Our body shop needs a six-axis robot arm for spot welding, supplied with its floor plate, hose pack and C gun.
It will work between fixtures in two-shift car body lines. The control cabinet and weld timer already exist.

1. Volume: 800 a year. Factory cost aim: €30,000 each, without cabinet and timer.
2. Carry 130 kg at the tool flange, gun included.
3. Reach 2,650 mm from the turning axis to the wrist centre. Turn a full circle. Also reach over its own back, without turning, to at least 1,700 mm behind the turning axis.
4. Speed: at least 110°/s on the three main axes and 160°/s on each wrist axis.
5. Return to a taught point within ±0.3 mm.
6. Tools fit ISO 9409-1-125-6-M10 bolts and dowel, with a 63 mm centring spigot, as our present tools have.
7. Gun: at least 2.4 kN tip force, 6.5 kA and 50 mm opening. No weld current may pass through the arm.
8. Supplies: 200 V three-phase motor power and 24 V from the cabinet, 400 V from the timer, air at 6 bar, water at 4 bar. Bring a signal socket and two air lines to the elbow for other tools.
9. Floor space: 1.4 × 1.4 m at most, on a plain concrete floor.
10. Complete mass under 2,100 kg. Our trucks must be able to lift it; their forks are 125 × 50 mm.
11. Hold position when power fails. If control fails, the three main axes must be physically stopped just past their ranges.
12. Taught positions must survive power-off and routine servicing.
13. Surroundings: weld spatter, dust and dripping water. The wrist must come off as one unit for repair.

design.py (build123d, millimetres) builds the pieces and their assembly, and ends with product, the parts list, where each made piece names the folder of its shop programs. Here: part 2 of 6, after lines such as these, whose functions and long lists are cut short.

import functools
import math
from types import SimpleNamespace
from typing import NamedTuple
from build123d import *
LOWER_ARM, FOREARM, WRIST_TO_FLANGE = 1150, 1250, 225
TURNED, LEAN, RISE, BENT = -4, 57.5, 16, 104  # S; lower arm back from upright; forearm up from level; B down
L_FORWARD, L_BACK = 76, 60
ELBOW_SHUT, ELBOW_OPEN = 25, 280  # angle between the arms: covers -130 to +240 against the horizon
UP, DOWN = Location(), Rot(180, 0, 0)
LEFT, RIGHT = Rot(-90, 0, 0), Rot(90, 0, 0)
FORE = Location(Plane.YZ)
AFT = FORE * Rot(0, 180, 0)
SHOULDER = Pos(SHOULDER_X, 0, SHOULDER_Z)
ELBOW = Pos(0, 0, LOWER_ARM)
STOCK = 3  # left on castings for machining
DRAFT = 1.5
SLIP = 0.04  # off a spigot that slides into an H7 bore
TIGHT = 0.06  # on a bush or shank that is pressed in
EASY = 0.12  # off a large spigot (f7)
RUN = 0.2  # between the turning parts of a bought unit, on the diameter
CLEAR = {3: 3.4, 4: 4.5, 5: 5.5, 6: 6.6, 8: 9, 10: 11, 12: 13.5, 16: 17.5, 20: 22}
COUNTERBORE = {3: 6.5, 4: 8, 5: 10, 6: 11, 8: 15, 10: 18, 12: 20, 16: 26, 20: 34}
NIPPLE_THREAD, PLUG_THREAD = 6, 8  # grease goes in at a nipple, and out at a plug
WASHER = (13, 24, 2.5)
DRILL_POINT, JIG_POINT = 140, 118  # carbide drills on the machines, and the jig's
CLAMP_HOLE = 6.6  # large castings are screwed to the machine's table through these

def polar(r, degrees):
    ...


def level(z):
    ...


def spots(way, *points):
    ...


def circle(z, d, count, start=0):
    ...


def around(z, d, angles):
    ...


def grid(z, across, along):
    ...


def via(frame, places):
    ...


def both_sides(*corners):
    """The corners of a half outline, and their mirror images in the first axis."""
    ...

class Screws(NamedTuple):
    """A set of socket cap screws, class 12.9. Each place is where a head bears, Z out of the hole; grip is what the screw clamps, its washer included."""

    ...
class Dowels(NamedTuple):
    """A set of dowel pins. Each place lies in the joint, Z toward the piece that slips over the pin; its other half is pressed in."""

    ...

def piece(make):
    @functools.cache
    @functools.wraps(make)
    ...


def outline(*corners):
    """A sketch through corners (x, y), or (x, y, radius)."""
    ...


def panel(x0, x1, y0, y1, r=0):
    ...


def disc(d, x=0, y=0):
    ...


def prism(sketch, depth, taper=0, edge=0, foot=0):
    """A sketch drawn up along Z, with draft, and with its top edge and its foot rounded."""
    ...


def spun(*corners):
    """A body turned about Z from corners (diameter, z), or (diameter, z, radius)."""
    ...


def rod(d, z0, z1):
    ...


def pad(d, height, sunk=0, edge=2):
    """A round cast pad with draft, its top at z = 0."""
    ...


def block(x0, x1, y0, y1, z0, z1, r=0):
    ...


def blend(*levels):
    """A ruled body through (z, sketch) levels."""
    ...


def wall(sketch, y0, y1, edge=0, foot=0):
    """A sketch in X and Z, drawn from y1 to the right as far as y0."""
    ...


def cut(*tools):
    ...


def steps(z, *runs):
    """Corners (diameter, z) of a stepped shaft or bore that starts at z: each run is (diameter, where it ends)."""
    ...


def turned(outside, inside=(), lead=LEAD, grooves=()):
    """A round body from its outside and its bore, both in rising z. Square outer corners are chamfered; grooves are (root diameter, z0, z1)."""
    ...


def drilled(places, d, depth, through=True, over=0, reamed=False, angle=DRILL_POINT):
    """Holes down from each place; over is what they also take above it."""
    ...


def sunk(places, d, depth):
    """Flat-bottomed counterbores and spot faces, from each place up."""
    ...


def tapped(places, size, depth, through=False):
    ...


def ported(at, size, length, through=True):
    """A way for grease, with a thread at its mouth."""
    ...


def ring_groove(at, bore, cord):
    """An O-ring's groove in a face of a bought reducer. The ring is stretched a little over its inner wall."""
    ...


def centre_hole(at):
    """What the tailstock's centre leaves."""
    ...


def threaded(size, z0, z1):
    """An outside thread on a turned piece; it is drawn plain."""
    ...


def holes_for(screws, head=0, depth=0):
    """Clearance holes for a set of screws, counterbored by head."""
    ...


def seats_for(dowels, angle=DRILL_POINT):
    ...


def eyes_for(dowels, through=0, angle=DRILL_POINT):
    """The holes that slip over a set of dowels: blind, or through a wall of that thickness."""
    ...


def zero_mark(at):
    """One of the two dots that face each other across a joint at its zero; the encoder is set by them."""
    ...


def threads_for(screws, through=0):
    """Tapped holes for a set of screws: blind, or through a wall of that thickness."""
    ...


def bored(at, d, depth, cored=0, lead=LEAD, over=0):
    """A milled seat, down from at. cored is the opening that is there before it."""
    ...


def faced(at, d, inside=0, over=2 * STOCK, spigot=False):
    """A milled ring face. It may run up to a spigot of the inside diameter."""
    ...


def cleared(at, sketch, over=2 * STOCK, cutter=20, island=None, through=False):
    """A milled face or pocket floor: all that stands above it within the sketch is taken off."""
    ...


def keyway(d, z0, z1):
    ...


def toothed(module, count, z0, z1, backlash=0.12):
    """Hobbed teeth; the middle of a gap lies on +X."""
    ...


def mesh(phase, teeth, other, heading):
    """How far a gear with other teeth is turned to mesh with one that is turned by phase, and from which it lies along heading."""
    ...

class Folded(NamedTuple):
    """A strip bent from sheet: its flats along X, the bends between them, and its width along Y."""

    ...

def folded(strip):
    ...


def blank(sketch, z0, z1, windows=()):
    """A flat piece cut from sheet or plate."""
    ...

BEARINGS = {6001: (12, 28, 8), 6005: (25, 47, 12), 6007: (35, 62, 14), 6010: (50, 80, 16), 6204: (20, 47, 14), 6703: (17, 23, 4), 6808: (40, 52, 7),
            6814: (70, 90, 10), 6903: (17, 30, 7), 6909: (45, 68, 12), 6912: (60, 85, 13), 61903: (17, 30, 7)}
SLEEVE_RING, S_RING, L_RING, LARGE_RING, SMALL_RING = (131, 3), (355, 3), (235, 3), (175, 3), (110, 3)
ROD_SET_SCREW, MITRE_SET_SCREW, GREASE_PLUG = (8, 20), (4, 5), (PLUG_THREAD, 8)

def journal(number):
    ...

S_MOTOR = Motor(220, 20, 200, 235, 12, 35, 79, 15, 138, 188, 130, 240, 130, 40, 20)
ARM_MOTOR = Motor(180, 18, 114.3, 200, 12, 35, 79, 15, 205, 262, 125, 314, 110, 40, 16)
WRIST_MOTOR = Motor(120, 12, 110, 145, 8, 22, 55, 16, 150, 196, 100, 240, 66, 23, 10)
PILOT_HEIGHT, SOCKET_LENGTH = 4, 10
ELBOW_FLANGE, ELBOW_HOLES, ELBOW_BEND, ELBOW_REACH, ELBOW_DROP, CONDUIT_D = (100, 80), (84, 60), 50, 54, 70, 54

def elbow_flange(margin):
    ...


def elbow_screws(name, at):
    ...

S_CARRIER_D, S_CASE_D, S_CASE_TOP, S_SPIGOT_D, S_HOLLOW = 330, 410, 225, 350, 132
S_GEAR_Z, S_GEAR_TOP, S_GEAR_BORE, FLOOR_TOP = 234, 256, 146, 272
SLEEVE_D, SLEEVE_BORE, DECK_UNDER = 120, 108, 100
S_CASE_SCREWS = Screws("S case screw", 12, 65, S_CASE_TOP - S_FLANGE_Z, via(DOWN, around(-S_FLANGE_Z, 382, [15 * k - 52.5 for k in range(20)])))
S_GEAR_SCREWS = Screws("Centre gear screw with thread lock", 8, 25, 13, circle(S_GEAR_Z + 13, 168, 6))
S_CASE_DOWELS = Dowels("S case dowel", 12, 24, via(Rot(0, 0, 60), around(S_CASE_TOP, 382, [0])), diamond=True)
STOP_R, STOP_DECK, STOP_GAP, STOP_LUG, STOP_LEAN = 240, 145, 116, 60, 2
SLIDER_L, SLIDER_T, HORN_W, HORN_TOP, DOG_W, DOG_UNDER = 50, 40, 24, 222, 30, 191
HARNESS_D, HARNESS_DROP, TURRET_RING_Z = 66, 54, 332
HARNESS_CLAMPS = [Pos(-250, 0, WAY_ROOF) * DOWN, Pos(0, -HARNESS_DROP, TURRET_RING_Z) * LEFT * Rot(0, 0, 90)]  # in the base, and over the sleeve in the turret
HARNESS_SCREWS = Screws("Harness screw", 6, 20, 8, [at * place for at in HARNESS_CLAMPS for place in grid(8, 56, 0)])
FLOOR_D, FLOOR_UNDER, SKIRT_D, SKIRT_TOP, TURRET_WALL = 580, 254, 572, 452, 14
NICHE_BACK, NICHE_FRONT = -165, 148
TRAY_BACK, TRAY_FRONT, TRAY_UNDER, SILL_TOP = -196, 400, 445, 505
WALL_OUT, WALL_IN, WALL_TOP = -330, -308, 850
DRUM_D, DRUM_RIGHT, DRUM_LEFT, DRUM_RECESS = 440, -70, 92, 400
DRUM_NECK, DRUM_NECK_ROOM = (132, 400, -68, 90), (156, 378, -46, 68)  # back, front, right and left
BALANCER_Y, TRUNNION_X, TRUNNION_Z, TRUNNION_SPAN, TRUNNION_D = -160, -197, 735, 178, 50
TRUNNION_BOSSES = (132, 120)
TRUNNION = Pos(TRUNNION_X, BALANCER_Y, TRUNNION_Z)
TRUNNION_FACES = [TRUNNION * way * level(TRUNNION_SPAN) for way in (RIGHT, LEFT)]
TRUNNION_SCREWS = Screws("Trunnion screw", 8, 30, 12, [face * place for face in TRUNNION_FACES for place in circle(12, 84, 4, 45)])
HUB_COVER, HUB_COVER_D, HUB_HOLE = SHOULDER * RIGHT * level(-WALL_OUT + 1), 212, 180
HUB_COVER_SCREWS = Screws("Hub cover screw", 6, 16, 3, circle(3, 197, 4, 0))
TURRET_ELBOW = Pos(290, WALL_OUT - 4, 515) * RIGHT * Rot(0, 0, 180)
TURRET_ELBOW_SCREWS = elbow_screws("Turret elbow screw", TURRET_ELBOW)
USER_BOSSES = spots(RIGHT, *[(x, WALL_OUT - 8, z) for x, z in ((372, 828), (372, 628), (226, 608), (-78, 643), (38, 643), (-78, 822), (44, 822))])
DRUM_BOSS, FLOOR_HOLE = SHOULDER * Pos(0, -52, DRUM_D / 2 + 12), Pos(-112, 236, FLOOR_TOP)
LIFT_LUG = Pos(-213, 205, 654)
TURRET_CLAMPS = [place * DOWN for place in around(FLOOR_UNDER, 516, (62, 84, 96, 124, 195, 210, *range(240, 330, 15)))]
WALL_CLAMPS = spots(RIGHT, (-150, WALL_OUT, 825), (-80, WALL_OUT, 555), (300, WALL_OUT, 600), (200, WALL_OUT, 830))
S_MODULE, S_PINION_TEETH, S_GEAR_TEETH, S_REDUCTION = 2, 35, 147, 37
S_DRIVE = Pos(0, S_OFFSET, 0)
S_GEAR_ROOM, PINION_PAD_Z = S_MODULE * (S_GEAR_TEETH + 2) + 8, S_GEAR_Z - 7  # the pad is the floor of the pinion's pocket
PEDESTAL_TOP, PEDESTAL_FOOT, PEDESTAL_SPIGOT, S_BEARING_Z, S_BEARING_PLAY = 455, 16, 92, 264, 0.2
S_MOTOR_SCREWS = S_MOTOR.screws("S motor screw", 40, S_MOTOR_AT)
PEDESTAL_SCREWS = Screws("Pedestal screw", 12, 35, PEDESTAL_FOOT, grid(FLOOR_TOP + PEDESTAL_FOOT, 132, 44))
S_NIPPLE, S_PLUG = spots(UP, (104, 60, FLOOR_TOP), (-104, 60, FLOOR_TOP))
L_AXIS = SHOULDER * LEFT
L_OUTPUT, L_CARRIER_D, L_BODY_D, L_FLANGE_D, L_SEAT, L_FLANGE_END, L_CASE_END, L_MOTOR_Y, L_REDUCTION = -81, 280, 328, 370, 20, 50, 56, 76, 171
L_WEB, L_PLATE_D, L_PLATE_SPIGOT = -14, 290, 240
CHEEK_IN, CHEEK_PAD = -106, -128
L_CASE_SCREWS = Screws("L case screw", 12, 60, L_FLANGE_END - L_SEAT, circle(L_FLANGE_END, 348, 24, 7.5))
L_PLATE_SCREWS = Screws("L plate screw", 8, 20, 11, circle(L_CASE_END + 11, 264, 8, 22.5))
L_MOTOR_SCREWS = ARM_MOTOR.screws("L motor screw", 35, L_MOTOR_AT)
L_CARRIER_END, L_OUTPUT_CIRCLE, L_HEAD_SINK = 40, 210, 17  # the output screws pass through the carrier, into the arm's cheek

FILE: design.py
L_OUTPUT_SCREWS = Screws("L output screw", 16, 130, L_CARRIER_END - L_HEAD_SINK - L_OUTPUT,
                         around(L_CARRIER_END - L_HEAD_SINK, L_OUTPUT_CIRCLE, [120 * k + 16 * n - 40 for k in range(3) for n in range(6)]))
L_OUTPUT_DOWELS = Dowels("L output dowel", 16, 32, via(DOWN, around(-L_OUTPUT, L_OUTPUT_CIRCLE, [60])))
L_CASE_DOWELS = Dowels("L case dowel", 12, 24, via(DOWN, around(-L_SEAT, 348, [0])), diamond=True)
L_GREASE_WAY = Pos(*polar(126, 38), L_OUTPUT)  # from a nipple on the arm's cheek into the carrier
L_NIPPLE, L_PLUG = around(L_MOTOR_Y, 212, (-90, 90))

# the lower arm's lug meets a buffer two degrees past each end of its range
LUG_FROM, LUG_TO, LUG_IN, LUG_OUT, LUG_END, BUFFER_T = 44, 75, 232, 290, 25, 20
BUFFERS = [SHOULDER * Rot(0, -angle, 0) * Pos(248, -8, 0) * way * level(-BUFFER_T) for angle, way in ((LUG_FROM - L_FORWARD - 2, UP), (LUG_TO + L_BACK + 2, DOWN))]
BUFFER_SCREWS = Screws("Buffer screw with thread lock", 8, 20, 6, [at * place for at in BUFFERS for place in grid(6, 0, 44)])
STOP_BOSSES = via(BUFFERS[0], spots(LEFT, (-22, 50, -34), (6, 50, -17)))


@functools.cache
def turret_casting():
    inner = SKIRT_D - 2 * TURRET_WALL
    with BuildPart(mode=Mode.PRIVATE) as casting:
        # tray under the arm's foot and the balancer
        add(blend((405, panel(-170, 300, -270, -20, 30)), (TRAY_UNDER, panel(TRAY_BACK, TRAY_FRONT, WALL_OUT + 2, 6, 14)),
                  (SILL_TOP, panel(TRAY_BACK, TRAY_FRONT, WALL_OUT + 2, 6, 14))))
        add(block(*DRUM_NECK, 432, 600, 10))  # neck of the drum, a closed box
        cut(blend((420, panel(-160, 292, -262, -30, 24)), (460, panel(TRAY_BACK + 15, TRAY_FRONT - 15, WALL_IN + 1, -11, 8)),
                  (SILL_TOP + 1, panel(TRAY_BACK + 15, TRAY_FRONT - 15, WALL_IN + 1, -11, 8))) - block(*DRUM_NECK, 400, 600, 10))
        cut(block(*DRUM_NECK_ROOM, 452, 610, 16), rod(inner + 2, 400, 462) - block(*DRUM_NECK, 432, 600, 10), block(156, 250, -46, 68, 420, 480, 16))
        # skirt: higher on the left, where it carries the drum and the lifting lug
        for x0, x1, top in ((NICHE_FRONT, 300, 520), (-300, NICHE_BACK, 650)):
            hood = spun((0, top - TURRET_WALL), (inner, top - TURRET_WALL, 8), (inner, SKIRT_TOP - 10), (SKIRT_D, SKIRT_TOP - 10), (SKIRT_D, top, 14), (0, top))
            add(hood & block(x0, x1, -10, 300, 400, 700))
        skirt = spun((inner, FLOOR_TOP - 5), (SKIRT_D, FLOOR_TOP - 5), (SKIRT_D, SKIRT_TOP), (inner, SKIRT_TOP))
        add(skirt - block(NICHE_BACK, NICHE_FRONT, 60, 300, 200, 500))
        add(spun((SLEEVE_D + 6, S_GEAR_TOP + 3), (S_GEAR_ROOM, S_GEAR_TOP + 3, 3), (S_GEAR_ROOM + 4, S_CASE_TOP - STOCK), (416, S_CASE_TOP - STOCK), (428, FLOOR_UNDER, 6),
                 (544, FLOOR_UNDER, 6), (552, 228), (FLOOR_D, 228, 3),
                 (FLOOR_D, FLOOR_TOP, 4), (176, FLOOR_TOP), (164, FLOOR_TOP + 6), (SLEEVE_D + 6, FLOOR_TOP + 6)))
        add(S_DRIVE * level(PINION_PAD_Z) * prism(panel(-84, 84, -44, 58, 30), FLOOR_TOP + STOCK - PINION_PAD_Z) - rod(S_GEAR_ROOM, 220, S_GEAR_TOP + 3))
        dog = both_sides((DOG_UNDER, DOG_W / 2, 3), (HORN_TOP + 2, DOG_W / 2, 10), (FLOOR_UNDER + 4, DOG_W + 6))
        add(Pos(STOP_R - 18, 0, 0) * FORE * prism(outline(*[(y, z, *r) for z, y, *r in dog]), 36))
        add([block(-26, 26, -100, -70, FLOOR_TOP - 4, TURRET_RING_Z + 40, 4), HARNESS_CLAMPS[1] * block(-40, 40, -26, 26, -26, 0, 3)])
        add(Pos(0, -SKIRT_D / 2, FLOOR_TOP + 22) * block(-40, 40, -5, 10, -26, 16, 3))  # pad for the direction plate
        add(block(NICHE_FRONT - 2, NICHE_FRONT + 26, 170, 246, FLOOR_TOP - 8, 524, 6))
        add(block(NICHE_BACK - 24, NICHE_BACK + 2, 160, 240, FLOOR_TOP - 8, 640, 6))
        add(LIFT_LUG * block(-52, 52, -36, 36, -58, 0, 6))
        add(LIFT_LUG * blend((-170, panel(2, 26, -30, -8, 4)), (-56, panel(-34, 40, -30, 30, 4))))
        # the two walls that carry the balancer
        right = outline((TRAY_BACK, TRAY_UNDER, 10), (TRAY_FRONT + 2, TRAY_UNDER, 10), (TRAY_FRONT + 2, WALL_TOP + 6, 24), (300, WALL_TOP + 6, 20),
                        (270, WALL_TOP - 4, 20), (TRAY_BACK, WALL_TOP - 4, 30), (TRAY_BACK, TRUNNION_Z))
        add(wall(right, WALL_OUT, WALL_IN, 5, 3))
        add(wall(outline((-284, 440), (160, 440), (160, WALL_TOP - 4), (-215, WALL_TOP - 4, 50), (-268, 760, 50), (-284, 640)), -12, 8, 4, 4))
        add(Pos(TRAY_FRONT - 34, 0, 0) * FORE * prism(outline((WALL_IN - 8, 470), (-268, 470), (-268, 545, 12), (-288, 585, 12), (-288, WALL_TOP, 6),
                                                              (WALL_IN - 8, WALL_TOP)), 35, edge=3))
        add([face * spun((0, -35), (d, -35, 3), (d, STOCK, 3), (0, STOCK)) for face, d in zip(TRUNNION_FACES, TRUNNION_BOSSES)])
        add(HUB_COVER * pad(HUB_COVER_D + 2, 8))
        add(TURRET_ELBOW * level(-12) * prism(elbow_flange(3), 12 + STOCK))
        add([at * pad(42, 12) for at in USER_BOSSES])
        add([DRUM_BOSS * pad(24, 20), *(at * pad(24, 10) for at in STOP_BOSSES)])
        cut(*[face * rod(TRUNNION_D - 8, -40, 5) for face in TRUNNION_FACES], HUB_COVER * rod(HUB_HOLE, -60, 5), TURRET_ELBOW * rod(CONDUIT_D + 2, -30, 5))
        cut(wall(disc(132, 110, 744), WALL_OUT - 10, WALL_IN + 5))  # for the balancer's pin, with the arm upright
        cut(wall(panel(-110, 90, 430, 590, 50), -14, 10))  # cable way
        # drum round the L reducer, and the lugs of the buffers
        for at in BUFFERS:
            add(at * Pos(0, -46, 0) * LEFT * prism(outline((-62, 0), (24, 0), (24, 24, 6), (-62, 90)), 92, edge=4, foot=4))
        add(L_AXIS * spun((0, DRUM_RIGHT), (DRUM_D + 4, DRUM_RIGHT, 8), (DRUM_D - 6, DRUM_LEFT, 7), (0, DRUM_LEFT)))
        cut(L_AXIS * spun((0, DRUM_RIGHT - 1), (L_BODY_D + 16, DRUM_RIGHT - 1), (L_BODY_D + 16, DRUM_RIGHT + 12), (DRUM_RECESS + 8, DRUM_RIGHT + 12, 8),
                          (DRUM_RECESS + 8, L_WEB, 8), (L_BODY_D - 8, L_WEB), (L_BODY_D - 8, L_SEAT + STOCK),
                          (DRUM_RECESS, L_SEAT + STOCK, 5), (DRUM_RECESS + 6, DRUM_LEFT + 1), (0, DRUM_LEFT + 1)))
    return casting.part


@piece
def make_turret():
    with BuildPart() as turret:
        add(turret_casting())
        drilled(TURRET_CLAMPS, CLAMP_HOLE, FLOOR_TOP - FLOOR_UNDER)
        drilled([*WALL_CLAMPS, Pos(0, 8 - WALL_OUT, 0) * WALL_CLAMPS[0] * DOWN], CLAMP_HOLE, WALL_IN - WALL_OUT)
        under = level(S_CASE_TOP) * DOWN
        faced(under, 424, S_GEAR_ROOM - 4, STOCK)
        bored(under, S_SPIGOT_D, 5, S_GEAR_ROOM - 4, 1)
        bored(level(S_GEAR_TOP + 3) * DOWN, SLEEVE_D + 20, 13, SLEEVE_D + 6, 1)
        threads_for(S_CASE_SCREWS)
        eyes_for(S_CASE_DOWELS)
        seat = S_DRIVE * level(FLOOR_TOP)
        cleared(seat, panel(-90, 90, -50, 64, 12), STOCK)
        bored(seat, PEDESTAL_SPIGOT, FLOOR_TOP - S_BEARING_Z + S_BEARING_PLAY)
        bored(S_DRIVE * level(S_BEARING_Z - S_BEARING_PLAY), 75, S_BEARING_Z - S_GEAR_Z + 1, lead=0)
        threads_for(PEDESTAL_SCREWS.via(S_DRIVE))
        ported(S_NIPPLE, NIPPLE_THREAD, FLOOR_TOP - S_GEAR_TOP - 3)
        ported(S_PLUG, PLUG_THREAD, FLOOR_TOP - S_GEAR_TOP - 3)
        tapped([LIFT_LUG], 20, 32)
        tapped([DRUM_BOSS, *STOP_BOSSES], 10, 14)
        drilled([FLOOR_HOLE], 22, FLOOR_TOP - FLOOR_UNDER + 10)  # drain
        threads_for(HARNESS_SCREWS.only(2, 4))
        zero_mark(Pos(STOP_R, 0, DOG_UNDER) * DOWN)
        zero_mark(SHOULDER * Pos(DRUM_D / 2 + 2, -56, 0) * FORE)
        seat = L_AXIS * level(L_SEAT)
        faced(seat, L_FLANGE_D + 2, L_BODY_D - 12, STOCK + 1)
        bored(seat, L_BODY_D, L_SEAT - L_WEB, L_BODY_D - 8, 1)
        threads_for(L_CASE_SCREWS.via(L_AXIS), L_SEAT - L_WEB)
        eyes_for(L_CASE_DOWELS.via(L_AXIS))
        for face, d in zip(TRUNNION_FACES, TRUNNION_BOSSES):
            faced(face, d + 2, 0, STOCK)
            bored(face, TRUNNION_D, 35, TRUNNION_D - 8)
        threads_for(TRUNNION_SCREWS)
        threads_for(HUB_COVER_SCREWS.only(0, 1).via(HUB_COVER))  # in the rib
        threads_for(HUB_COVER_SCREWS.only(1, 4).via(HUB_COVER), WALL_IN - WALL_OUT + 1)
        faced(TURRET_ELBOW, 134, CONDUIT_D - 2, STOCK)
        threads_for(TURRET_ELBOW_SCREWS)
        tapped(USER_BOSSES, 12, 18)
        threads_for(BUFFER_SCREWS)
    return turret.part


@piece
def make_hub_cover():
    with BuildPart() as cover:
        blank(disc(HUB_COVER_D), 0, HUB_COVER_SCREWS.grip)
        holes_for(HUB_COVER_SCREWS)
    return cover.part


@piece
def make_buffer():
    with BuildPart() as buffer:
        add(prism(panel(-22, 22, -36, 36, 5), BUFFER_T, edge=3))
        holes_for(BUFFER_SCREWS.only(0, 2).within(BUFFERS[0]), BUFFER_T - 6)
    return buffer.part


@piece
def make_centre_gear():
    with BuildPart() as gear:
        turned(steps(S_GEAR_Z, (S_MODULE * (S_GEAR_TEETH + 2), S_GEAR_TOP)), steps(S_GEAR_Z, (S_GEAR_BORE, S_GEAR_Z + S_GEAR_SCREWS.grip), (240, S_GEAR_TOP)))
        holes_for(S_GEAR_SCREWS)
        toothed(S_MODULE, S_GEAR_TEETH, S_GEAR_Z, S_GEAR_TOP)
    return gear.part


@piece
def make_s_pinion():
    tip, top, hub = PEDESTAL_TOP - S_MOTOR.shaft_length, PEDESTAL_TOP - S_MOTOR.collar - 1, 49
    with BuildPart() as pinion:
        turned(steps(S_GEAR_Z, (S_MODULE * (S_PINION_TEETH + 2), S_GEAR_TOP), (55, S_BEARING_Z), (journal(6010), S_BEARING_Z + 20), (hub, top)),
               steps(tip - 12, (S_MOTOR.shaft, top)))
        drilled([level(tip - 2) * FORE * level(hub / 2)], 12, hub / 2 - 15)  # the keyway runs out into it
        keyway(S_MOTOR.shaft, tip - 2, top)
        toothed(S_MODULE, S_PINION_TEETH, S_GEAR_Z, S_GEAR_TOP)
    return pinion.part


@functools.cache
def pedestal_casting():
    half, flange = S_MOTOR.square / 2, PEDESTAL_TOP - 20
    with BuildPart(mode=Mode.PRIVATE) as casting:
        add(spun((0, FLOOR_TOP - 8 - STOCK), (PEDESTAL_SPIGOT + 6, FLOOR_TOP - 8 - STOCK), (PEDESTAL_SPIGOT + 6, FLOOR_TOP - STOCK), (102, FLOOR_TOP - STOCK),
                 (102, 340, 12), (192, 402, 20), (214, flange + 2), (0, flange + 2)))
        add(level(FLOOR_TOP - STOCK) * prism(panel(-82, 82, -38, 38, 14), PEDESTAL_FOOT + STOCK, edge=3))
        add(level(flange) * prism(panel(-half, half, -half, half, 14), 20 + STOCK, foot=3))
        for angle in (45, 135, 225, 315):
            add(Rot(0, 0, angle) * wall(outline((45, 335), (104, flange + 2), (45, flange + 2)), -7, 7))
        add(block(-21, 21, 70, half + 2, 386, flange + 10, 4))  # pad for the type plate
        cut(spun((0, 250), (72, 250), (72, 346, 12), (164, 410, 15), (188, flange + 4), (188, PEDESTAL_TOP + 5), (0, PEDESTAL_TOP + 5)))
    return casting.part


@piece
def make_pedestal():
    with BuildPart() as pedestal:
        add(pedestal_casting())
        foot, end = level(FLOOR_TOP) * DOWN, level(FLOOR_TOP - 8) * DOWN
        faced(end, PEDESTAL_SPIGOT + 12, 60, STOCK)
        faced(foot, 190, PEDESTAL_SPIGOT - EASY, 8, spigot=True)
        bored(end, BEARINGS[6010][1], BEARINGS[6010][2] + S_BEARING_PLAY, 72)  # pedestal and turret shut the outer ring in
        drilled([place * level(-PEDESTAL_FOOT) * DOWN for place in PEDESTAL_SCREWS.places], CLEAR[12], PEDESTAL_FOOT)
        top = level(PEDESTAL_TOP)
        faced(top, 320, 180, STOCK)
        bored(top, S_MOTOR.pilot, PILOT_HEIGHT + 1, 188)
        threads_for(S_MOTOR_SCREWS, 20)
        sunk([place * level(56) for place in PEDESTAL_SCREWS.places], COUNTERBORE[12], 68)  # the foot's screws go in through these, before the motor
    return pedestal.part


@piece
def make_l_carrier():
    with BuildPart() as carrier:
        turned(steps(L_OUTPUT, (L_CARRIER_D - EASY, -56), (290, 30), (280, L_CARRIER_END)), steps(-46, (36 + RUN, -25), (66 + RUN, -15), (60 + RUN, L_CARRIER_END)), 1)
        holes_for(L_OUTPUT_SCREWS, L_HEAD_SINK)
        seats_for(L_OUTPUT_DOWELS)
        drilled([L_GREASE_WAY * DOWN], 5, L_CARRIER_END - L_OUTPUT)
    return carrier.part


@piece
def make_l_case():
    with BuildPart() as case:
        turned(steps(-66, (L_BODY_D - 2, L_WEB), (L_BODY_D - EASY, L_SEAT), (L_FLANGE_D, L_FLANGE_END), (300, L_CASE_END)),
               steps(-66, (280 + RUN, -56.1), (290 + RUN, 30.1), (280 + RUN, 40.2), (L_PLATE_SPIGOT, L_CASE_END)), 1)
        holes_for(L_CASE_SCREWS)
        seats_for(L_CASE_DOWELS)
        threads_for(L_PLATE_SCREWS)
    return case.part


@piece
def make_l_input():
    top = L_MOTOR_Y - ARM_MOTOR.collar
    with BuildPart() as gear:
        turned(steps(-45, (36, -24.9), (66, -15.1), (60, top - 1)), steps(L_MOTOR_Y - ARM_MOTOR.shaft_length - 2, (ARM_MOTOR.shaft, top - 1)))
        keyway(ARM_MOTOR.shaft, L_MOTOR_Y - ARM_MOTOR.shaft_length, top)
    return gear.part


@piece
def make_l_motor_plate():
    with BuildPart() as plate:
        turned(steps(L_CASE_END - 12, (L_PLATE_SPIGOT - SLIP, L_CASE_END), (L_PLATE_D, L_MOTOR_Y)),
               steps(L_CASE_END - 12, (70, L_MOTOR_Y - PILOT_HEIGHT - 1), (ARM_MOTOR.pilot, L_MOTOR_Y - ARM_MOTOR.recess[1]), (ARM_MOTOR.recess[0], L_MOTOR_Y)), 1,
               [(L_PLATE_SPIGOT - 4.8, L_CASE_END - 8, L_CASE_END - 4)])
        holes_for(L_PLATE_SCREWS, 9)
        threads_for(L_MOTOR_SCREWS)
        ported(L_NIPPLE, NIPPLE_THREAD, L_MOTOR_Y - L_CASE_END + 12)
        ported(L_PLUG, PLUG_THREAD, L_MOTOR_Y - L_CASE_END + 12)
    return plate.part


# ---------------------------------------------------------------- balancer
# Its frame stands on the trunnions' axis
CRANK, PIN_D = 150, 40
CAN_D, CAN_WALL, CAN_END, CAN_MOUTH, CAN_THROAT, LID_TOP = 280, 12, -295, 130, 232, 152
BUSH_D, BUSH_LENGTH, BUSH_FLANGE = 48, 20, 3
EYE_D, EYE_W, EYE_SHANK, ROD_THREAD, ROD_STUB, SPRING_PLATE_T = 88, 45, 92, 27, 34, 20
SPRING_HOME, SPRING_PRELOAD, SPRING_STEP, PLATE_BOSS = 368, 120, 4, 28
SPRINGS = {"outer": (222, 23, 7.25), "middle": (170, 18, 9.25), "inner": (128, 14, 11.75)}  # outside diameter, wire, active coils; the ends are closed and ground
SPRING_GRADE = "51CrV4, ground bar, 1500 MPa"
SPRING_RISE = {which: k * SPRING_STEP for k, which in enumerate(SPRINGS)}  # each stands on the step that centres the next larger one
SPRING_PILOTS = {which: outside - 2 * wire - 3 for which, (outside, wire, _) in SPRINGS.items()}


def crank_pin(lean):
    return (SHOULDER * Rot(0, -lean, 0) * Pos(-CRANK, BALANCER_Y, 0)).position - TRUNNION.position


PIN_REACH = crank_pin(LEAN).length
SPRING_FITTED = SPRING_HOME - (PIN_REACH - round(crank_pin(0).length))
BALANCER = TRUNNION * Rot(0, math.degrees(math.atan2(crank_pin(LEAN).X, crank_pin(LEAN).Z)), 0)
LID_SEAT = CAN_MOUTH - 4
SPRING_SEAT = LID_SEAT - SPRING_FITTED
ROD_LENGTH = round(PIN_REACH - EYE_SHANK - SPRING_SEAT - PLATE_BOSS)  # between its shoulders
# The eye comes to rest on the guide 2 mm short of its place with the arm upright: the springs then stay shut in, and load neither lid screws nor pins
GUIDE_START, GUIDE_END, GUIDE_D, GUIDE_SPIGOT = CAN_MOUTH - 30, round(crank_pin(0).length) - EYE_SHANK - 2, 74, 62
WIPER = (PIN_D, 60, 7)
GUIDE_SEATS = [level(GUIDE_END - WIPER[2] - BUSH_FLANGE - 1), level(GUIDE_START) * DOWN]
GUIDE_NIPPLE = level(LID_TOP + 28) * AFT * level(GUIDE_D / 2)
LID_SCREWS = Screws("Lid screw", 10, 40, LID_TOP - CAN_MOUTH, circle(LID_TOP, 256, 12, 15))
CAN_SEATS = [way * level(CAN_D / 2 - BUSH_FLANGE) for way in (RIGHT, LEFT)]
TRUNNION_NIPPLE = level(20)
PLATE_LOCK, EYE_LOCK = (at * FORE * level(ROD_THREAD / 2 + ROD_SET_SCREW[1]) for at in (level(10 - PLATE_BOSS), Pos(0, 18 - EYE_SHANK)))  # set screws on the rod's threads
EYE_NIPPLE = Pos(0, -4) * AFT * level(EYE_D / 2)  # between the bushes
EYE_SEATS = [way * level(EYE_W / 2) for way in (RIGHT, LEFT)]


def spring_steps(seat):
    return [(SPRING_PILOTS[which], seat - SPRING_RISE[which]) for which in reversed(SPRINGS)]


def spring_length(which):
    return SPRING_FITTED - 2 * SPRING_RISE[which]


@functools.cache
def can_body():
    return spun((0, CAN_END), (CAN_D - 90, CAN_END + 8, 100), (CAN_D, CAN_END + 23, 42), (CAN_D, CAN_MOUTH + 2), (0, CAN_MOUTH + 14))


@functools.cache
def can_room():
    bore = CAN_D - 2 * CAN_WALL
    with BuildPart(mode=Mode.PRIVATE) as room:
        add(spun((0, CAN_END + CAN_WALL), (bore - 80, CAN_END + CAN_WALL + 8, 80), (bore, CAN_END + CAN_WALL + 21, 30), (bore, 60), (CAN_THROAT - 6, 92),
                 (CAN_THROAT - 6, CAN_MOUTH + 15), (0, CAN_MOUTH + 15)))
        cut(*[seat * level(-BUSH_LENGTH - 2) * DOWN * pad(84, 24) for seat in CAN_SEATS])
    return room.part


@piece
def make_can():
    with BuildPart() as can:
        add(can_body())
        cut(can_room())
        faced(level(CAN_MOUTH), CAN_D + 6, CAN_THROAT - 12, STOCK + 2)
        bored(level(CAN_MOUTH), CAN_THROAT, 10, CAN_THROAT - 6, 1)
        threads_for(LID_SCREWS)
        for seat in CAN_SEATS:
            faced(seat, BUSH_D + 12, 0, BUSH_FLANGE)
            bored(seat, BUSH_D, BUSH_LENGTH + 2)
    return can.part


@piece
def make_can_lid():
    with BuildPart() as lid:
        turned(steps(GUIDE_START, *spring_steps(LID_SEAT), (CAN_THROAT - EASY, CAN_MOUTH), (CAN_D, LID_TOP)), steps(GUIDE_START, (GUIDE_SPIGOT, LID_TOP)), 1)
        holes_for(LID_SCREWS)
    return lid.part


@piece
def make_rod_guide():
    seat = GUIDE_SEATS[0].position.Z
    with BuildPart() as guide:
        turned(steps(GUIDE_START, (GUIDE_SPIGOT + TIGHT, LID_TOP), (GUIDE_D, GUIDE_END)),
               steps(GUIDE_START, (BUSH_D, GUIDE_START + BUSH_LENGTH + 1), (PIN_D + 5, seat - BUSH_LENGTH - 1), (BUSH_D, seat), (WIPER[1], GUIDE_END)))
        ported(GUIDE_NIPPLE, NIPPLE_THREAD, (GUIDE_D - PIN_D - 5) / 2 + 0.5)  # it fills the room between the two bushes
    return guide.part


@piece
def make_bush():
    with BuildPart() as bush:
        turned(steps(-BUSH_LENGTH, (BUSH_D + TIGHT, 0), (BUSH_D + 8, BUSH_FLANGE)), steps(-BUSH_LENGTH, (PIN_D + 0.05, BUSH_FLANGE)))  # the bore closes as it is pressed in
    return bush.part


@piece
def make_trunnion_pin():
    shoulder = CAN_D / 2 + 0.3 - TRUNNION_SPAN
    end, middle = shoulder - BUSH_LENGTH - 2, shoulder - (BUSH_LENGTH + BUSH_FLANGE) / 2
    with BuildPart() as pin:
        turned([*steps(end, (PIN_D - 0.06, shoulder), (TRUNNION_D - SLIP, 0), (112, 12)), (62, 12), (56, 20)], lead=1, grooves=[(PIN_D - 2, middle - 2, middle + 2)])
        # grease goes from the nipple through a cross hole to the groove in the middle of the bush
        ported(TRUNNION_NIPPLE, NIPPLE_THREAD, TRUNNION_NIPPLE.position.Z - middle, False)
        drilled([level(middle) * FORE * level(PIN_D / 2)], 3, PIN_D)
        holes_for(TRUNNION_SCREWS.only(0, 4).within(TRUNNION_FACES[0]))
    return pin.part


@piece
def make_balancer_rod():
    with BuildPart() as rod_:
        turned(steps(-ROD_STUB, (ROD_THREAD, 0), (PIN_D - 0.06, ROD_LENGTH), (ROD_THREAD, ROD_LENGTH + ROD_STUB)), lead=1.5,
               grooves=[(ROD_THREAD - 3, -5, 0), (ROD_THREAD - 3, ROD_LENGTH, ROD_LENGTH + 5)])
        threaded(ROD_THREAD, -ROD_STUB, -5)
        threaded(ROD_THREAD, ROD_LENGTH + 5, ROD_LENGTH + ROD_STUB)
    return rod_.part


@piece
def make_spring_plate():
    with BuildPart() as plate:
        turned(steps(-PLATE_BOSS, *spring_steps(0), (SPRINGS["outer"][0], SPRING_PLATE_T)), lead=1)
        tapped([level(-PLATE_BOSS) * DOWN], ROD_THREAD, SPRING_PLATE_T + PLATE_BOSS, True)
        sunk_by = SPRING_PILOTS["inner"] / 2 - PLATE_LOCK.position.X
        drilled([PLATE_LOCK * level(sunk_by)], CLEAR[8], sunk_by - 3, False, angle=JIG_POINT)
        tapped([PLATE_LOCK * level(3)], 8, ROD_SET_SCREW[1] + 5, True)
    return plate.part


@piece
def make_spring(which):
    outside, wire, _ = SPRINGS[which]
    with BuildPart() as spring:
        turned(steps(0, (outside, spring_length(which))), steps(0, (outside - 2 * wire, spring_length(which))), 0)
    return spring.part


@piece
def make_rod_eye():
    with BuildPart() as eye:
        blank(outline(*[(y, x, r) for x, y, r in both_sides((-EYE_SHANK, 36, 2), (-52, 36, 20), (-30, EYE_D / 2, 30), (EYE_D / 2, EYE_D / 2, EYE_D / 2 - 1))]),
              -EYE_W / 2, EYE_W / 2)
        bored(level(EYE_W / 2), BUSH_D, EYE_W)
        tapped([Pos(0, -EYE_SHANK) * RIGHT], ROD_THREAD, ROD_STUB + 3)
        tapped([EYE_LOCK * level(2.5)], 8, ROD_SET_SCREW[1] + 5, True)
        ported(EYE_NIPPLE, NIPPLE_THREAD, (EYE_D - BUSH_D) / 2 + 2)
    return eye.part


# ---------------------------------------------------------------- lower arm and U drive
PARTING_Y, ARM_WALL, ARM_CHAMFER = -225, 11, 34
FOOT_RIGHT, FOOT_LEFT, FORK_RIGHT, EYE_GAP = -262, -76, -214, 56
# z along the arm; its back and front; its right and left side
ARM_ROWS = ((90, -92, 212, -258, -84), (170, -76, 223, -284, -82), (250, -46, 224, -298, -84), (330, -40, 214, -309, -91), (410, -50, 199, -328, -100),
            (490, -66, 183, -340, -110), (570, -81, 166, -345, -121),
            (650, -93, 150, -346, -133), (730, -102, 135, -345, -147), (810, -108, 122, -343, -163), (890, -111, 113, -337, -174), (970, -112, 110, -325, -178),
            (1050, -112, 110, -308, -180))
CORE_HOLE_Z, CORE_HOLE_D = 688, 62
FOOT = ((220, -22, 14), (218, 150), (170, 290, 30), (10, 290, 30), (-199, 48, 45), (-199, -45, 60), (-95, -170, 120), (85, -170, 130))
FORK_ROOF, BULKHEAD = 128, 24
CHEEK_NIPPLE = LEFT * Rot(0, 0, 38) * Pos(177, 0, -94) * FORE
HEAD_D, HEAD_RIGHT, HEAD_LEFT, HEAD_WEB = 320, -318, -172, -298
FRONT_PADS = [Pos(x, PARTING_Y, z) * Rot(0, -slope, 0) * FORE for x, z, slope in ((227, 215, 0), (122, 845, 6.5))]

PIN_SEAT = Pos(-CRANK, FOOT_RIGHT + 2, 0) * RIGHT
PIN_SCREWS = Screws("Pin screw", 6, 20, 8, circle(8, 60, 2, 90))
FOOT_CLAMPS, HEAD_CLAMPS = ((160, -45), (-135, -85)), [(x, LOWER_ARM + z) for x in (-83, 83) for z in (-83, 83)]
ARM_CLAMPS = spots(RIGHT, *[(x, FOOT_RIGHT, z) for x, z in FOOT_CLAMPS], *[(x, HEAD_WEB - STOCK, z) for x, z in HEAD_CLAMPS])

GUARD = Folded(2, 3, 270, (24, 58, 66, 58, 24), (65, -65, -65, 65))
GUARD_SPAN = (GUARD.leg(4) * Pos(GUARD.flats[4], 0, 0)).position.X
GUARD_AT = Pos(58 - GUARD_SPAN / 2, -350, 445) * RIGHT
GUARD_SCREWS = Screws("Guard screw", 6, 10, GUARD.thickness, [place for leg in (0, 4) for place in GUARD.on(leg, (0, -85), (0, 110))])

# U drive, along the elbow axis to the left
U_OUTPUT, U_CARRIER_D, U_FLANGE_D, U_FLANGE_START, U_SEAT, U_SPIGOT_D, U_MOTOR_Y, U_REDUCTION = -274, 215, 290, -192, -165, 150, -130, 153
U_OUTPUT_SCREWS = Screws("U output screw", 12, 45, U_OUTPUT - HEAD_WEB, via(DOWN, around(-HEAD_WEB, 180, [120 * k + 16 * n for k in range(3) for n in range(-2, 3)])))
U_CASE_SCREWS = Screws("U case screw", 12, 50, 22 + WASHER[2], circle(U_SEAT + 22 + WASHER[2], 266, 16, 11.25), WASHER[2])
U_OUTPUT_DOWELS = Dowels("U output dowel", 12, 24, via(DOWN, around(-U_OUTPUT, 180, [60])))
U_CASE_DOWELS, U_MARK = Dowels("U case dowel", 12, 24, around(U_SEAT, 266, [-90])), Rot(0, 0, -135)
U_MOTOR_AT = level(U_MOTOR_Y) * DOWN * Rot(0, 0, -90)
U_MOTOR_SCREWS = ARM_MOTOR.screws("U motor screw", 35, U_MOTOR_AT)
U_NIPPLE, U_PLUG, U_DRAIN = ELBOW * RIGHT * level(-HEAD_WEB), Pos(1 - HEAD_D / 2, U_SEAT + 16, 0) * AFT, 70


def arm_section(z, back, front, right, left, inset):
    """A box section with chamfered corners. Front and back lean away from the parting."""
    back, front, right, left, chamfer_ = back + inset, front - inset, right + inset, left - inset, ARM_CHAMFER - 0.6 * inset
    radius, lean = 12 if inset else 16, math.tan(math.radians(DRAFT + 0.5))
    side_right, side_left = min(right + chamfer_, PARTING_Y - 14 + inset), left - chamfer_ * 0.8
    corners = []
    for x, way in ((front, 1), (back, -1)):
        run = [(x - way * (chamfer_ + 2), right, radius), (x - way * lean * (PARTING_Y - side_right), side_right, radius), (x, PARTING_Y),
               (x - way * lean * (side_left - PARTING_Y), side_left, radius), (x - way * (chamfer_ + 2), left, radius)]
        corners += run[::way]
    return level(z) * outline(*[corner for corner in corners if not inset or len(corner) > 2])


def arm_beam(inset, rows):
    with BuildPart(mode=Mode.PRIVATE) as beam:
        loft([arm_section(*row, inset) for row in rows])
    return beam.part


@functools.cache
def arm_body():
    """The outside of the casting: foot, beam and head."""
    foot = outline(*FOOT)
    lug = outline((*polar(LUG_IN, LUG_FROM), 4), (*polar(LUG_OUT - 12, LUG_FROM), 10), (*polar(LUG_OUT + 12, 60), 60), (*polar(LUG_OUT, LUG_TO), 10),
                  (*polar(LUG_IN, LUG_TO), 4), (*polar(LUG_IN + 8, 60), 200))
    with BuildPart(mode=Mode.PRIVATE) as body:
        add(arm_beam(0, ARM_ROWS))
        middle = Pos(0, PARTING_Y, 0)
        add(middle * RIGHT * prism(foot, PARTING_Y - FOOT_RIGHT, DRAFT, 12))
        add(middle * mirror(RIGHT * prism(foot, FOOT_LEFT - PARTING_Y, DRAFT, 6), Plane.XZ, mode=Mode.PRIVATE))
        add(Pos(0, LUG_END - 150, 0) * mirror(RIGHT * prism(lug, 150, 1, 3), Plane.XZ, mode=Mode.PRIVATE))
        add(ELBOW * LEFT * spun((0, HEAD_WEB - STOCK), (250, HEAD_WEB - STOCK, 4), (262, HEAD_RIGHT), (HEAD_D - 34, HEAD_RIGHT, 8), (HEAD_D - 4, HEAD_RIGHT + 26, 20),
                                (HEAD_D, PARTING_Y), (HEAD_D - 4, HEAD_LEFT, 3), (0, HEAD_LEFT)))
        cut(ELBOW * LEFT * spun((0, HEAD_WEB - STOCK), (240, HEAD_WEB - STOCK), (258, HEAD_RIGHT - 1), (0, HEAD_RIGHT - 1)))
        add(Pos(0, FOOT_RIGHT + 6, 0) * RIGHT * blend((0, outline((138, 44, 6), (206, 104, 6), (196, 176, 6), (120, 150, 6))),
                                                      (26, outline((176, 104, 4), (200, 112, 4), (192, 166, 4), (166, 152, 4)))))  # the conduit lies against it
        add([at * way * prism(panel(-12, 0.5, -24.5, 24.5, 3), 38, DRAFT) for at in FRONT_PADS for way in (Rot(0, -90, 0), Rot(0, -90, 0) * DOWN)])
        add([GUARD_AT * place * level(STOCK - GUARD.thickness) * pad(34, 75, edge=1) for place in GUARD_SCREWS.places])
    return body.part


@functools.cache
def arm_room():
    """What the cores leave free: the beam's hollow, the fork, and the cup of the head."""
    fork = outline((270, -48), (186, -48, 20), (186, FORK_ROOF, 50), (-97, FORK_ROOF, 40), (-97, 330), (-270, 330), (-270, -230), (270, -230))
    swell = lambda by: outline((206 + by, -24, 8), (206 + by, 280), (10 - by, 280), (-178 - by, 42, 40), (-178 - by, -38, 50), (-86 - by / 2, -148 - by, 100),
                               (76 + by / 2, -148 - by, 110))
    with BuildPart(mode=Mode.PRIVATE) as room:
        add(arm_beam(ARM_WALL, ARM_ROWS) & block(-300, 300, -400, 0, FORK_ROOF + BULKHEAD, 975))
        add(level(FORK_ROOF - 1) * prism(panel(0, 130, -204, -140, 31), BULKHEAD + 2))  # the beam's core is borne through the bulkhead
        add(wall(fork, FORK_RIGHT, CHEEK_IN) - Pos(0, CHEEK_IN + 1, 0) * RIGHT * blend((0, swell(12)), (CHEEK_IN - CHEEK_PAD + 1, swell(0))))
        cut(*[Pos(-CRANK, BALANCER_Y, 0) * way * level(EYE_GAP / 2) * DOWN * pad(80, 40) for way in (LEFT, RIGHT)])
        add(wall(disc(200), FOOT_RIGHT - 40, FORK_RIGHT + 1))
        add(wall(disc(90), CHEEK_PAD - 1, FOOT_LEFT + 40))
        add(wall(disc(CORE_HOLE_D, 5, CORE_HOLE_Z), -400, -90))
        add(ELBOW * LEFT * spun((0, U_OUTPUT + 6), (HEAD_D - 28, U_OUTPUT + 6, 12), (HEAD_D - 23, HEAD_LEFT + 40), (0, HEAD_LEFT + 40)))
    return room.part


@functools.cache
def arm_casting():
    with BuildPart(mode=Mode.PRIVATE) as casting:
        add(arm_body())
        cut(arm_room())
    return casting.part


@piece
def make_lower_arm():
    with BuildPart() as arm:
        add(arm_casting())
        drilled(ARM_CLAMPS + spots(LEFT, *[(x, FOOT_LEFT, z) for x, z in FOOT_CLAMPS]), CLAMP_HOLE, FOOT_LEFT - CHEEK_PAD)
        bored(LEFT * level(FOOT_LEFT), L_CARRIER_D, FOOT_LEFT - L_OUTPUT, 90, 1)
        threads_for(L_OUTPUT_SCREWS.via(LEFT))
        eyes_for(L_OUTPUT_DOWELS.via(LEFT))
        ported(CHEEK_NIPPLE, NIPPLE_THREAD, 53, False)
        drilled([LEFT * L_GREASE_WAY], 5, 14, False)
        zero_mark(Pos(216, -92, 0) * FORE)
        zero_mark(ELBOW * LEFT * U_MARK * Pos(HEAD_D / 2 - 1.5, 0, HEAD_LEFT - 12) * FORE)
        eyes_for(U_OUTPUT_DOWELS.via(ELBOW * LEFT), angle=JIG_POINT)
        bored(ELBOW * LEFT * level(U_OUTPUT + 6), U_CARRIER_D, 6, 0, 1)
        faced(ELBOW * RIGHT * level(-HEAD_WEB), 216, 0, STOCK)
        holes_for(U_OUTPUT_SCREWS.via(ELBOW * LEFT))
        tapped([U_NIPPLE], NIPPLE_THREAD, U_OUTPUT - HEAD_WEB, True)
        faced(PIN_SEAT, 78, 0, STOCK)
        bored(PIN_SEAT, PIN_D, BALANCER_Y - EYE_GAP / 2 - PIN_SEAT.position.Y)
        bored(Pos(-CRANK, FOOT_LEFT, 0) * LEFT, PIN_D, FOOT_LEFT - BALANCER_Y - EYE_GAP / 2)
        threads_for(PIN_SCREWS.via(PIN_SEAT))
        for place in via(GUARD_AT, GUARD_SCREWS.places):
            faced(place * level(-GUARD.thickness), 38, 0, STOCK)
        threads_for(GUARD_SCREWS.via(GUARD_AT))
        tapped([at * place for at in FRONT_PADS for place in grid(0, 48, 0)], 8, 8)
    return arm.part


@piece
def make_crank_pin():
    with BuildPart() as pin:
        turned(steps(FOOT_RIGHT - FOOT_LEFT + 8, (PIN_D - SLIP, 0), (76, PIN_SCREWS.grip)), lead=1)
        centre_hole(level(FOOT_RIGHT - FOOT_LEFT + 8) * DOWN)
        holes_for(PIN_SCREWS)
    return pin.part


@piece
def make_conduit_guard():
    with BuildPart() as guard:
        folded(GUARD)
        holes_for(GUARD_SCREWS)
    return guard.part


@piece
def make_u_carrier():
    with BuildPart() as carrier:
        turned(steps(U_OUTPUT, (U_CARRIER_D - EASY, -250), (225, -185), (215, -172)),
               steps(U_OUTPUT, (20, -246), (32 + RUN, -228), (62 + RUN, -218), (56 + RUN, -172)), 1)
        threads_for(U_OUTPUT_SCREWS)
        seats_for(U_OUTPUT_DOWELS)
        ring_groove(level(U_OUTPUT) * DOWN, *SMALL_RING)
    return carrier.part


@piece
def make_u_case():
    with BuildPart() as case:
        turned(steps(-262, (250, U_FLANGE_START), (U_FLANGE_D, U_SEAT), (U_SPIGOT_D - EASY, U_SEAT + 7)),
               steps(-262, (215 + RUN, -250.1), (225 + RUN, -184.9), (215 + RUN, -171.8), (57, U_SEAT + 7)), 1)
        threads_for(U_CASE_SCREWS, U_SEAT - U_FLANGE_START)
        seats_for(U_CASE_DOWELS)
        ring_groove(level(U_SEAT), *LARGE_RING)
    return case.part


@piece
def make_u_input():
    top = U_MOTOR_Y - ARM_MOTOR.collar
    with BuildPart() as gear:
        turned(steps(-245, (32, -227.9), (62, -218.1), (56, top - 1)), steps(U_MOTOR_Y - ARM_MOTOR.shaft_length - 2, (ARM_MOTOR.shaft, top - 1)))
        keyway(ARM_MOTOR.shaft, U_MOTOR_Y - ARM_MOTOR.shaft_length, top)
    return gear.part


# ---------------------------------------------------------------- elbow casing and the gears of the wrist drives
# What lies along the forearm is drawn in the FORE frame: z forward from the elbow, x to the left, y up.
PLATE_BACK, CASING_BACK, ROOM_FRONT, CASING_FRONT, NOSE_END = 170, 190, 248, 260, 345
CASING_RIGHT, CASING_LEFT, CASING_TOP, DUCT_END, NOSE_D = -135, 208, 165, -335, 244
ROOT_SPIGOT, R_BEARING_Z, SEAL_PLATE_Z = 150, 256, 282

# The spur gears are hobbed and then hardened
# Three idlers on one pin lead from the motors up to the concentric shafts
MODULE, PINION_TEETH, IDLER_TEETH, SHAFT_GEAR_TEETH, GEAR_W = 2, 38, 92, 40, 14
GEAR_Z = {"T": 194, "B": 212, "R": 230}
IDLER_HEADING, MOTOR_HEADING = -58, {"R": -160, "B": -90, "T": -20}
IDLER = Pos(*polar(MODULE * (IDLER_TEETH + SHAFT_GEAR_TEETH) / 2, IDLER_HEADING))
MOTOR_AXIS = {axis: IDLER * Pos(*polar(MODULE * (IDLER_TEETH + PINION_TEETH) / 2, heading)) for axis, heading in MOTOR_HEADING.items()}
IDLER_PHASE = mesh(0, SHAFT_GEAR_TEETH, IDLER_TEETH, IDLER_HEADING)
PINION_AT = {axis: MOTOR_AXIS[axis] * Rot(0, 0, mesh(IDLER_PHASE, IDLER_TEETH, PINION_TEETH, heading)) for axis, heading in MOTOR_HEADING.items()}
WRIST_MOTOR_AT = {axis: MOTOR_AXIS[axis] * level(PLATE_BACK) * Rot(0, 0, turn) for axis, turn in zip("RBT", (90, 180, -90))}  # their sockets face each other
WRIST_MOTOR_SCREWS = Screws("Wrist motor screw", 8, 25, WRIST_MOTOR.flange, [place for at in WRIST_MOTOR_AT.values() for place in WRIST_MOTOR.screws("", 0, at).places])
PINION_END, PINION_WASHER = PLATE_BACK + WRIST_MOTOR.shaft_length + 1, (8, 29, 3)
PINION_SCREWS = Screws("Pinion screw with thread lock", 8, 20, 4, [at * level(PINION_END + 3) for at in PINION_AT.values()])
IDLER_PIN_D, IDLER_PIN_SINK, SPACER_T = 20, 12, 3.9  # four spacers leave the stack 0.4 of end play
SPLINE = {"R": 46, "B": 30, "T": 15}  # teeth, module 1
GEAR_END = {"R": 296, "B": 237, "T": 211.5}  # the T gear's hub keeps the other two from creeping back
GEAR_BOX_NIPPLE, GEAR_BOX_PLUG = spots(UP, (200, -150, CASING_FRONT), (70, -272, CASING_FRONT))

GEAR_ROOM = ((-46, 48, 30), (46, 48, 30), (170, -62, 40), (176, -112), (238, -112, 30), (238, -202, 30), (130, -202), (116, -288, 30), (24, -288, 30), (10, -202),
             (-98, -202, 30), (-98, -112, 20), (-46, -80))
MOTOR_PLATE = ((-66, 68, 36), (58, 68, 36), (186, -48, 30), (192, -90, 10), (252, -90, 12), (252, -240, 12), (160, -240, 12), (134, -304, 12), (6, -304, 12),
               (-20, -240, 12), (-112, -240, 12), (-112, -90, 20), (-68, -56, 20))
MOTOR_PLATE_SCREWS = Screws("Motor plate screw", 8, 35, CASING_BACK - PLATE_BACK,
                            spots(DOWN, *[(x, y, PLATE_BACK) for x, y in ((0, 58), (-57, -10), (-70, -78), (100, 15), (168, -44), (-85, -229), (-6, -231), (150, -229),
                                    (225, -229))]))
PLATE_DOWELS = Dowels("Plate dowel", 8, 20, spots(DOWN, (-46, -226, CASING_BACK), (134, -14, CASING_BACK)))

FRONT_COVER = Pos(19, -196, CASING_FRONT + 2)
FRONT_COVER_L, FRONT_COVER_W = 196, 104
FRONT_COVER_SCREWS = Screws("Front cover screw", 5, 10, 3, grid(3, FRONT_COVER_L - 16, FRONT_COVER_W - 16))
SEAL_PLATE_SCREWS = Screws("Seal plate screw", 5, 20, 10, circle(SEAL_PLATE_Z + 10, 100, 4, 45))
ROOT_FLANGE = 18
ROOT_SCREWS = Screws("Forearm screw", 12, 45, ROOT_FLANGE + WASHER[2], circle(NOSE_END + ROOT_FLANGE + WASHER[2], 198, 12, 15), WASHER[2])
ROOT_DOWELS = Dowels("Forearm dowel", 10, 20, around(NOSE_END, 198, [30]))
ROOT_CLAMPS = via(DOWN, circle(5 - NOSE_END, 198, 4))
CASING_ELBOW = Pos(238, DUCT_END, 122) * RIGHT * Rot(0, 0, -90)
CASING_ELBOW_SCREWS = elbow_screws("Casing elbow screw", CASING_ELBOW)
# A second wall boxes the web in, and a haunch leads it down to the U motor's seat; the U case screws there stand in wells
WEB_BOX, HAUNCH_TOE, HAUNCH_END, SCREW_WELL = -73, 101, 156, 30
WEB_BOX_FOOT = ((WEB_BOX, -50, 10), (-116, -86, 6), (-116, -112, 4), (-136, -112))  # it clears the motor plate
SIDE_PAD = Pos(226, 252, -166) * LEFT  # for a user's bracket

# The lower arm meets a buffer on the duct a degree past each end of the elbow's range
U_BUFFERS = [Rot(0, angle, 0) * Pos(along, -235, 0) * way * level(-off - BUFFER_T) for angle, along, off, way in ((ELBOW_SHUT - 1, 215, 111.5, DOWN), (ELBOW_OPEN + 1, 170, 112, UP))]
U_BUFFER_SCREWS = BUFFER_SCREWS._replace(name="Elbow buffer screw with thread lock", places=[at * place for at in U_BUFFERS for place in grid(6, 0, 44)])

JUNCTION = Folded(2, 3, 236, (150, 40), (-90,))
JUNCTION_AT = Pos(252, CASING_LEFT + 14, 46) * LEFT * Rot(0, 0, 180)
JUNCTION_SCREWS = Screws("Junction screw", 5, 12, JUNCTION.thickness, JUNCTION.on(0, (-64, 106), (64, 106), (-64, -106), (-24, -106)))
USER_SOCKET = JUNCTION.on(0, (-8, -22))[0]
AIR_OUTLETS = JUNCTION.on(0, (40, 8), (40, -26))

HOSE_PLATE_Z, HOSE_PLATE_T = 185, 10
HOSE_PLATE_SCREWS = Screws("Hose plate screw", 10, 30, HOSE_PLATE_T, spots(UP, *[(x, y, HOSE_PLATE_Z + HOSE_PLATE_T) for x in (130, 238) for y in (-118, 150)]))


@functools.cache
def casing_casting():
    shell = ((CASING_RIGHT, CASING_TOP, 10), (CASING_LEFT - 34, CASING_TOP, 20), (CASING_LEFT, CASING_TOP - 22, 14), (CASING_LEFT, -84, 10), (252, -90, 12),
             (252, -250, 14), (222, -270, 14), (150, -270, 12), (134, -304, 12),
             (6, -304, 12), (-10, -270, 12), (CASING_RIGHT, -270, 20))
    with BuildPart(mode=Mode.PRIVATE) as casting:
        add(FORE * level(CASING_BACK + 2) * prism(outline(*shell), CASING_FRONT - CASING_BACK - 2, edge=8))
        add(FORE * level(CASING_BACK - STOCK) * prism(outline(*MOTOR_PLATE), STOCK + 2))
        add(FORE * spun((0, CASING_FRONT - 4), (NOSE_D + 16, CASING_FRONT - 4), (NOSE_D + 4, CASING_FRONT + 8, 8), (NOSE_D - 4, NOSE_END + STOCK, 3),
                        (0, NOSE_END + STOCK)))
        add(FORE * IDLER * level(CASING_FRONT + 10) * pad(40, 14))
        add(FORE * FRONT_COVER * level(-6) * prism(panel(-FRONT_COVER_L / 2 - 2, FRONT_COVER_L / 2 + 2, -FRONT_COVER_W / 2 - 2, FRONT_COVER_W / 2 + 2, 10), 6 + STOCK))
        # disc on the reducer, and the web that joins it to the gear box
        add(LEFT * spun((0, U_SEAT - STOCK), (HEAD_D - 2, U_SEAT - STOCK), (HEAD_D - 2, U_MOTOR_Y - 3, 8), (0, U_MOTOR_Y - 3)))
        add(wall(outline((0, 152), (200, CASING_TOP - 1), (CASING_FRONT - 3, CASING_TOP - 1, 8), (CASING_FRONT - 3, -110, 30), (50, -144)), U_SEAT + 3,
                 U_MOTOR_Y - 4, 4, 4))
        add(wall(panel(-94, 94, -94, 94, 12), U_MOTOR_Y - 10, U_MOTOR_Y + STOCK))
        for z in (45, -50):
            add(level(z - 7) * prism(outline((CASING_FRONT - 10, -156), (NOSE_END - 22, -108), (CASING_FRONT - 10, -90)), 14))
        # roof and side that reach back toward the U motor's flange, and the cable duct to the right
        roof, side = CASING_TOP - 2, CASING_LEFT - 2
        add(FORE * level(104) * prism(outline((CASING_RIGHT - 6, roof), (side - 33, roof, 20), (side, roof - 21, 14), (side, 120, 4), (side - 14, 120, 4),
                                              (side - 14, roof - 29, 8), (side - 37, roof - 14, 10), (CASING_RIGHT - 6, roof - 14)), CASING_BACK - 96))
        add(block(194, 282, DUCT_END - STOCK, CASING_RIGHT + 10, 78, CASING_TOP + 1, 10))
        add(CASING_ELBOW * level(-20) * prism(elbow_flange(2), 20 + STOCK))
        add([at * block(-24, 24, -38, 38, -depth, 0, 4) for at, depth in zip(U_BUFFERS, (60, 44))])
        add([place * level(STOCK - HOSE_PLATE_T) * pad(30, 38) for place in HOSE_PLATE_SCREWS.places])
        add([JUNCTION_AT * place * level(-JUNCTION.thickness) * pad(18, 26) for place in JUNCTION_SCREWS.places])
        # rooms
        cut(FORE * level(CASING_BACK - 10) * prism(outline(*GEAR_ROOM), ROOM_FRONT - CASING_BACK + 10, edge=3))
        cut(FORE * level(CASING_BACK - 10) * prism(outline((-120, 84, 10), (80, 84, 10), (194, -22, 8), (194, 132, 10), (168, 148, 10), (-120, 148, 10)),
                                                   ROOM_FRONT - CASING_BACK + 10, edge=4))
        cut(FORE * level(CASING_BACK - 10) * prism(panel(-126, WEB_BOX - 14, -40, 100, 8), ROOM_FRONT - CASING_BACK + 10, edge=4))
        add(FORE * level(HAUNCH_END) * prism(outline((WEB_BOX, 84, 4), *WEB_BOX_FOOT, (-136, -40), (WEB_BOX - 14, -40, 8), (WEB_BOX - 14, 84, 4)), CASING_BACK - HAUNCH_END + 4))
        haunch = FORE * level(HAUNCH_TOE) * prism(outline((-136, roof - 2), (WEB_BOX, roof - 2), *WEB_BOX_FOOT), HAUNCH_END - HAUNCH_TOE)
        slope = level(-CASING_TOP) * prism(outline((HAUNCH_TOE, -110, 10), (HAUNCH_TOE + 30, WEB_BOX + 1), (90, WEB_BOX + 1), (90, -140), (HAUNCH_TOE, -140)), 2 * CASING_TOP)
        wells = [seat * rod(SCREW_WELL, 0, 80) for seat in U_CASE_SCREWS.via(LEFT).seats if seat.position.X > HAUNCH_TOE]
        gusset = level(roof - 14) * prism(outline((20, CASING_RIGHT - 6), (20, U_MOTOR_Y - 3), (106, -89), (106, CASING_RIGHT - 6)), 14)  # it runs the roof out into the disc
        add([haunch - slope - wells, gusset])
        cut(CASING_ELBOW * rod(CONDUIT_D + 2, DUCT_END - CASING_RIGHT - 30, 10) - block(ROOM_FRONT, 300, CASING_RIGHT - 10, 0, 0, 200))
        cut(block(199, ROOM_FRONT, -200, CASING_RIGHT + 25, 94, 148, 6))
        cut(wall(panel(160, 226, 4, 116, 12), CASING_LEFT - 30, CASING_LEFT + 4))  # behind the junction cover
        cut(FORE * FRONT_COVER * level(-24) * prism(panel(-70, 70, -6, 34, 14), 34))
        cut(FORE * spun((0, ROOM_FRONT - 5), (72, ROOM_FRONT - 5), (72, R_BEARING_Z + STOCK), (79, R_BEARING_Z + STOCK), (79, SEAL_PLATE_Z + STOCK),
                        (114, SEAL_PLATE_Z + STOCK), (118, CASING_FRONT + 2, 5), (NOSE_D - 28, CASING_FRONT + 2, 8),
                        (NOSE_D - 30, NOSE_END - 41, 8), (ROOT_SPIGOT - 6, NOSE_END - 36, 5), (ROOT_SPIGOT - 6, NOSE_END + 5), (0, NOSE_END + 5)))
        cut(LEFT * rod(70, U_SEAT - 10, U_MOTOR_Y + 10))
        add(FORE * IDLER * level(ROOM_FRONT - STOCK) * DOWN * pad(30, 8))
    return casting.part
